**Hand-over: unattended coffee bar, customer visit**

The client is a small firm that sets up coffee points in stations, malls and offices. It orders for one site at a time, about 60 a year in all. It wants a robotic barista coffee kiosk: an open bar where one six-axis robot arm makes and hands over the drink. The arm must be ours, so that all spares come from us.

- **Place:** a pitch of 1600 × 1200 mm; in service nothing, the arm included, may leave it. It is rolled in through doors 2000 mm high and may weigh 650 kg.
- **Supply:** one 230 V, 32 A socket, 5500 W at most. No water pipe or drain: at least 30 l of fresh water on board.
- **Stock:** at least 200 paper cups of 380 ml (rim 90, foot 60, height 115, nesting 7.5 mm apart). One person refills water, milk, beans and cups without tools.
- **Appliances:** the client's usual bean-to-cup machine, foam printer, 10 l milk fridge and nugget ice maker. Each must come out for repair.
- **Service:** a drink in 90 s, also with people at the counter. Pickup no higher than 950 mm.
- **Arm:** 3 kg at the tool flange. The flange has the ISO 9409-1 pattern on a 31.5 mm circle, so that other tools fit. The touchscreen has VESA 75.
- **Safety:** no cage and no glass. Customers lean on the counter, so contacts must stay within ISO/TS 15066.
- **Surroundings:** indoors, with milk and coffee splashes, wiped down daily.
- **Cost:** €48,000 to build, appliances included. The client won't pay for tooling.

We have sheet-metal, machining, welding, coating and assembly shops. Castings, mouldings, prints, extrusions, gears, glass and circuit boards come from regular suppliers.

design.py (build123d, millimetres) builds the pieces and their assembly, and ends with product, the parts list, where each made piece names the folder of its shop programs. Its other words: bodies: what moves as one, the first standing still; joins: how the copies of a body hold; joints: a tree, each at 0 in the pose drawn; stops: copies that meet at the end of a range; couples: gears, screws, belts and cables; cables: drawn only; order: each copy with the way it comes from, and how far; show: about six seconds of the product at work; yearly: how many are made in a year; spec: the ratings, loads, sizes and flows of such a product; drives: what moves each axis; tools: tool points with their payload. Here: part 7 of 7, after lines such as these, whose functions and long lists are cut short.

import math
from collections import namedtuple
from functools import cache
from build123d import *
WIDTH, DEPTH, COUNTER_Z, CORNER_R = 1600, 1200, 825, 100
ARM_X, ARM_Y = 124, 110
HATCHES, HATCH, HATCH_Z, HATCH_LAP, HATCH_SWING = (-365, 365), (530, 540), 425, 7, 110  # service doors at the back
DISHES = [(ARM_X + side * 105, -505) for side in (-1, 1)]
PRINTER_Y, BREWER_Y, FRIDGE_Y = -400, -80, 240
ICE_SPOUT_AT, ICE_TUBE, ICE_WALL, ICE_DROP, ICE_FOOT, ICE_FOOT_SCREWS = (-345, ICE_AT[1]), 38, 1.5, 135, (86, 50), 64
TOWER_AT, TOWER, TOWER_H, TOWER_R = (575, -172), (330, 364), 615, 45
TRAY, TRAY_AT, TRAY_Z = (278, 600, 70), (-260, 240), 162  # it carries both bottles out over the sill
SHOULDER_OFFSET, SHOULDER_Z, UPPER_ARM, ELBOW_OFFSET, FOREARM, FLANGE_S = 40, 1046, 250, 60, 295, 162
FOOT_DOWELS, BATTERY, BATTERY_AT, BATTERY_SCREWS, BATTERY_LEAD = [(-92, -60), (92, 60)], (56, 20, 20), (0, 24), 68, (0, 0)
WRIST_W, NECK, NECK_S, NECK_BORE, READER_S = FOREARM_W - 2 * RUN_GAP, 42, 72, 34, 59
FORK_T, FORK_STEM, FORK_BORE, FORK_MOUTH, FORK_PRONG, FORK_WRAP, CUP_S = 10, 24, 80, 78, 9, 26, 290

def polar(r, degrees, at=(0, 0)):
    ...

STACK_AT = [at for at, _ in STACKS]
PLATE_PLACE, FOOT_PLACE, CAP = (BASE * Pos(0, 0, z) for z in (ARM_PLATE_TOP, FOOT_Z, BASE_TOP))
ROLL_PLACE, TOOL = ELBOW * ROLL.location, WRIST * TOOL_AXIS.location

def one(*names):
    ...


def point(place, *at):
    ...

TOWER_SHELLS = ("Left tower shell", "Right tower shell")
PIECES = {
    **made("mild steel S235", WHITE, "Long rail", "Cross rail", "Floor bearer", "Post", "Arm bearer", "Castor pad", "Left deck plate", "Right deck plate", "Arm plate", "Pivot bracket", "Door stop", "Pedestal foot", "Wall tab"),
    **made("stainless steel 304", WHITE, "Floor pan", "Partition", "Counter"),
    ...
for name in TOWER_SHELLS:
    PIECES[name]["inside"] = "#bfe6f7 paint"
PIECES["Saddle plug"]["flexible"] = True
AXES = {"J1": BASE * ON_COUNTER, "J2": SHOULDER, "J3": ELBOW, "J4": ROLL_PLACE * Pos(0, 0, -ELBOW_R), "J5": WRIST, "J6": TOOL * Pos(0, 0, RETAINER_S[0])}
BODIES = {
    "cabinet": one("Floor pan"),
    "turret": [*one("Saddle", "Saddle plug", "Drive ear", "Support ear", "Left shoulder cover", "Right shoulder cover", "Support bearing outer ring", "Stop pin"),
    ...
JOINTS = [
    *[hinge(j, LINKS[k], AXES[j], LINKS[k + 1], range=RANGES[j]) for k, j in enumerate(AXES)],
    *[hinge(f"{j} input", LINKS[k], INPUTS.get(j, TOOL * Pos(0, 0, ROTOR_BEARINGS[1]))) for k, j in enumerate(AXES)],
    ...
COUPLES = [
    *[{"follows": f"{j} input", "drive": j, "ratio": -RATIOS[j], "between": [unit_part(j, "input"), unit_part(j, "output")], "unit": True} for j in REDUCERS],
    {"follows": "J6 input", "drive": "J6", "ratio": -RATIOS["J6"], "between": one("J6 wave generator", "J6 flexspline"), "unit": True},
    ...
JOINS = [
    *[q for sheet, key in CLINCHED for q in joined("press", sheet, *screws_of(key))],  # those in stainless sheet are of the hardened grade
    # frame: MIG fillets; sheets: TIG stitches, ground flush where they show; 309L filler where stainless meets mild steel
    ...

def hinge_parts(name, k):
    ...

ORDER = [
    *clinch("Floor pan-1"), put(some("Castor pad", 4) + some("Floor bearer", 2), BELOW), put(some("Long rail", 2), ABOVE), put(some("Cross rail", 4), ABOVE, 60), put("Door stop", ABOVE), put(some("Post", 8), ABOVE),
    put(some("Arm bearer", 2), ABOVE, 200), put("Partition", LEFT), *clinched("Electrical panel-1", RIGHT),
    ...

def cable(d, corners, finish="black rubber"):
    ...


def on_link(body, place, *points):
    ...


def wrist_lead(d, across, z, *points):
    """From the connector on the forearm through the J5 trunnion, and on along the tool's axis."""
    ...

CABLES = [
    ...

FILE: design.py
    wrist_lead(2, 2.6, -11, (-11, -2.6, 67), (-5, 9, 67), (-5, 9, READER_S + 1.6)),
    cable(3, on_link("cabinet", FOOT_PLACE, (0, BATTERY_AT[1] - BATTERY[1] / 2, -10), (*BATTERY_LEAD, -10), (*BATTERY_LEAD, 30), (0, -23, 30), (0, -23, 16))),
]


def reach_to(x, y, z, heading, dip=0):
    """Joint angles that hold the fork's middle at a point; heading: the way it points, in degrees from +x; dip: degrees below level."""
    level, rise = polar(1, dip)
    dx, dy = polar(-CUP_S * level, heading, (x - ARM_X, y - ARM_Y))
    out, up = math.hypot(dx, dy) - SHOULDER_OFFSET, z + CUP_S * rise - SHOULDER_Z
    span, fore = math.hypot(out, up), math.hypot(FOREARM, ELBOW_OFFSET)
    corner = lambda a, b, c: math.degrees(math.acos((a * a + b * b - c * c) / (2 * a * b)))
    angle = lambda a, b: math.degrees(math.atan2(a, b))
    j1, j2, j3 = angle(dx, -dy), angle(out, up) - corner(UPPER_ARM, span, fore), 90 + angle(ELBOW_OFFSET, FOREARM) - corner(UPPER_ARM, fore, span)
    ahead, upright = (v.rotate(Axis.Z, -j1).rotate(Axis.X, -j2 - j3) for v in (Vector(*polar(level, heading), -rise), Vector(*polar(rise, heading), level)))
    j4, j5 = angle(ahead.X, ahead.Z), -90 - ahead.get_angle(Vector(0, -1, 0))
    upright = upright.rotate(Axis.Y, -j4).rotate(Axis.X, -j5)
    return {j: round(v, 1) for j, v in zip(AXES, (j1, j2, j3, j4, j5, -angle(upright.X, -upright.Y)))}


def glide(seconds, start, end, steps):
    """A straight move in short steps, so that a full cup stays level."""
    return [{"move": reach_to(*(a + (b - a) * k / steps for a, b in zip(start, end))), "seconds": round(seconds / steps, 2), "steady": True} for k in range(1, steps + 1)]


# the fork's middle and heading
BEFORE_ICE, UNDER_ICE = (-200, ICE_SPOUT_AT[1], 1050, 170), (*ICE_SPOUT_AT, 1050, 170)
BEFORE_SPOUT, BEFORE_PRINTER, OVER_DISH = (-160, -160, 1050, 150), (-180, -390, 1030, 195), (*DISHES[0], 1000, 240)
# the cup lands in its dish with the fork level; the fork then dips, so that its mouth passes low on the taper while the wrist stays high over the counter
SET_DOWN, RELEASE = (*DISHES[0], 905, OVER_DISH[3]), (*DISHES[0], 862, OVER_DISH[3], 8)
WITHDRAWN = (*polar(-70, OVER_DISH[3], DISHES[0]), *RELEASE[2:])
OUTLET_AT = (TOWER_AT[0] + STACK_AT[0][0], TOWER_AT[1] + STACK_AT[0][1])
product = {
    "name": "Robotic barista coffee kiosk with a six-axis robot arm",
    "yearly": 60,
    "pieces": PIECES,
    "bodies": BODIES,
    "joins": JOINS,
    "joints": JOINTS,
    "couples": COUPLES,
    "stops": [{"joint": joint, "at": at, "between": pair} for joint, at, pair in (
        ("door", 0, one("Door", "Door stop")), ("door", 90, one("Door", "Rear skin")),
        *[(f"service door {k}", 0, [f"Service panel-{k}", "Rear skin-1"]) for k in (1, 2)], *[(f"service door {k}", HATCH_SWING, hinge_parts("Panel", 2 * k)[::-1]) for k in (1, 2)],
        *[(joint, at, [f"Slide {a} rail-{k}", f"Slide {b} rail-{k}"]) for at in (0, TRAY[1] / 2)
          for joint, k, a, b in (("slide 1", 1, "middle", "cabinet"), ("slide 2", 2, "middle", "cabinet"), ("bottle tray", 1, "drawer", "middle"))],
        ("header", 0, one("Header magnet", "Header plate")), ("header", 90, one("Header", "Shroud")),
        *[("fridge door", at, one("Milk fridge door", "Milk fridge")) for at in (0, 90)], *[("roof", at, one("Tower roof", TOWER_SHELLS[0])) for at in (0, 90)])],
    # torques are the reducers' ratings, to which the drives are limited, but J2's peak is held at 157 N m to spare the tubes under the arm; at top speed the J1 and J5 servos run briefly at 3600 and 3800 rpm
    "drives": [
        {"joint": "J1", "by": one("J1 motor", "J1 motor shaft"), "rated": 40, "peak": 82, "speed": 176},
        {"joint": "J2", "by": one("J2 motor", "J2 motor shaft"), "rated": 87, "peak": 157, "speed": 176, "brake": True},
        {"joint": "J3", "by": one("J3 motor", "J3 motor shaft"), "rated": 40, "peak": 82, "speed": 148, "brake": True},
        {"joint": "J4", "by": one("J4 stator", "J4 rotor"), "rated": 7.8, "peak": 23, "speed": 237},
        {"joint": "J5", "by": one("J5 motor", "J5 motor shaft"), "rated": 7.8, "peak": 23, "speed": 237},
        {"joint": "J6", "by": one("J6 stator", "J6 rotor"), "rated": 3.5, "peak": 8.3, "speed": 400},
        *[{"joint": f"dropper {k}", "by": [f"Dropper gearmotor-{k}", f"Dropper gearmotor shaft-{k}"], "rated": 0.25, "peak": 0.7, "speed": 180} for k in range(1, 5)],
    ],
    "tools": [{"on": "Tool flange-1", "at": point(TOOL, 0, 0, FLANGE_S), "payload_kg": 3}],
    "order": ORDER,
    # 230 V, 24 A at peak: plug, gland, isolator, residual current device, then breakers for the brewer and printer (13 A), the fridge (0.3 A),
    #   the ice maker (2 A), the 24 V supply (1.2 A) and, through both contactors, the arm controller (5 A).
    #   Frame, counter, shroud, shroud wall, door and both service panels each have an earth stud and wire.
    # 24 V, 10 A, from the power supply, each by its fuse terminal: four fans (0.5 A, fuse 1 A), screen (0.6 A, 2 A), safety relay and contactor coils (0.6 A, 2 A), computer and router (1.3 A, 3 A);
    #   and, through both contactors, the IO board (6 A, 8 A on the board).
    # Computer: RS-232 to the brewer, Ethernet to the printer, the router and the arm controller, RS-485 to the ice maker and the IO board. A coax joins the router to the antenna on the shroud.
    #   The ice maker feeds and commands its dispenser, and runs until that one's level sensor is covered.
    # IO board, with a fuse for each branch: four dropper gearmotors (0.5 A, one at a time; 1 A), pump (1.5 A; 3 A), rinse valve (0.2 A; 0.5 A), lights (3.1 A; 5 A), sensors (0.2 A; 0.5 A).
    #   Each dropper has an encoder, a home sensor at which its turn ends, and a drop sensor; no drink is poured until that has seen a cup pass. The board also reads two cup sensors,
    #   and three float switches and the leak sensor, which stop pump and orders when the bottles are empty, the tank is full or the tray is wet.
    # Arm controller, by the trunk cable and the base connector: 220 V drives for J1 and J2 (2.8 A) and J3 (1.6 A); 48 V for J4 (4.4 A) and J5 (3.2 A); 24 V for J6 (2.7 A);
    #   24 V brake outputs for J2 and J3; 5 V for the six encoders, whose turn counters the battery under the foot keeps. Each motor's hybrid cable carries its phases, earth, brake and encoder.
    #   At the three slim plugs each phase takes two contacts.
    # Either stop button, and the switches of side door, service doors and header (which shuts in the fridge), open both channels of the safety relay.
    #   That takes the torque off and drops both contactors, which cut the controller, droppers, pump and valve;
    #   the brakes then close. The reset button arms it again, if both mirror contacts have closed.
    # The arm is power and force limited, ISO/TS 15066. The base force sensor has its own cable to the controller's 24 V (0.13 A) and two safe channels:
    #   a push of 50 N anywhere on the arm stops it and backs it off. The drives' safe torque limits do the same for a hand between two links.
    #   A safe zone keeps all of the arm 20 mm inside the counter's edge and clear of the screen, at all times.
    # At all times the arm keeps to 250 mm/s, to 100 mm/s within 150 mm of the counter's front edge, and to 40 mm/s where it closes on a dish or an appliance.
    "cables": CABLES,
    "show": [  # speeded up; in service the arm keeps to the speeds above
        {"move": reach_to(330, -330, 1050, -20), "seconds": 1.2},
        {"move": reach_to(*OUTLET_AT, 1040, 0), "seconds": 0.7},
        {"move": {"dropper 1": -180}, "seconds": 1},
        {"move": reach_to(330, -330, 1050, -20), "seconds": 0.6},
        {"move": reach_to(100, -530, 1080, -90), "seconds": 0.7},
        {"move": reach_to(*BEFORE_ICE), "seconds": 0.9},
        {"move": reach_to(*UNDER_ICE), "seconds": 0.6},
        {"move": reach_to(*BEFORE_ICE), "seconds": 0.5},
        {"move": reach_to(-305, BREWER_Y, 1050, 150), "seconds": 0.6},
        {"move": reach_to(*BEFORE_SPOUT), "seconds": 0.7},
        *glide(0.9, BEFORE_SPOUT, BEFORE_PRINTER, 3),
        {"move": reach_to(-363, PRINTER_Y, 1025, 195), "seconds": 0.7},
        {"move": reach_to(*BEFORE_PRINTER), "seconds": 0.7},
        *glide(0.9, BEFORE_PRINTER, OVER_DISH, 3),
        {"move": reach_to(*SET_DOWN), "seconds": 0.7},
        {"move": reach_to(*RELEASE), "seconds": 0.4},
        *glide(0.45, RELEASE, WITHDRAWN, 3),
        {"move": reach_to(*WITHDRAWN[:2], 970, OVER_DISH[3]), "seconds": 0.3},
        {"move": reach_to(*WITHDRAWN[:2], 1100, OVER_DISH[3]), "seconds": 0.5},
        {"move": {"J1": 0, "J2": 0, "J3": -40, "J4": 60, "J5": -60, "J6": 180}, "seconds": 1.2},
        {"move": {"J3": 0, "J4": 0, "J5": 0, "J6": 0}, "seconds": 1},
    ],
    "spec": {"size": [WIDTH, DEPTH, None], "grams": 500000, "volts": 230, "watts": 5500, "mates": [["Tool flange-1", "PCD 31.5"], ["Screen stand-1", "VESA 75"]]},
}
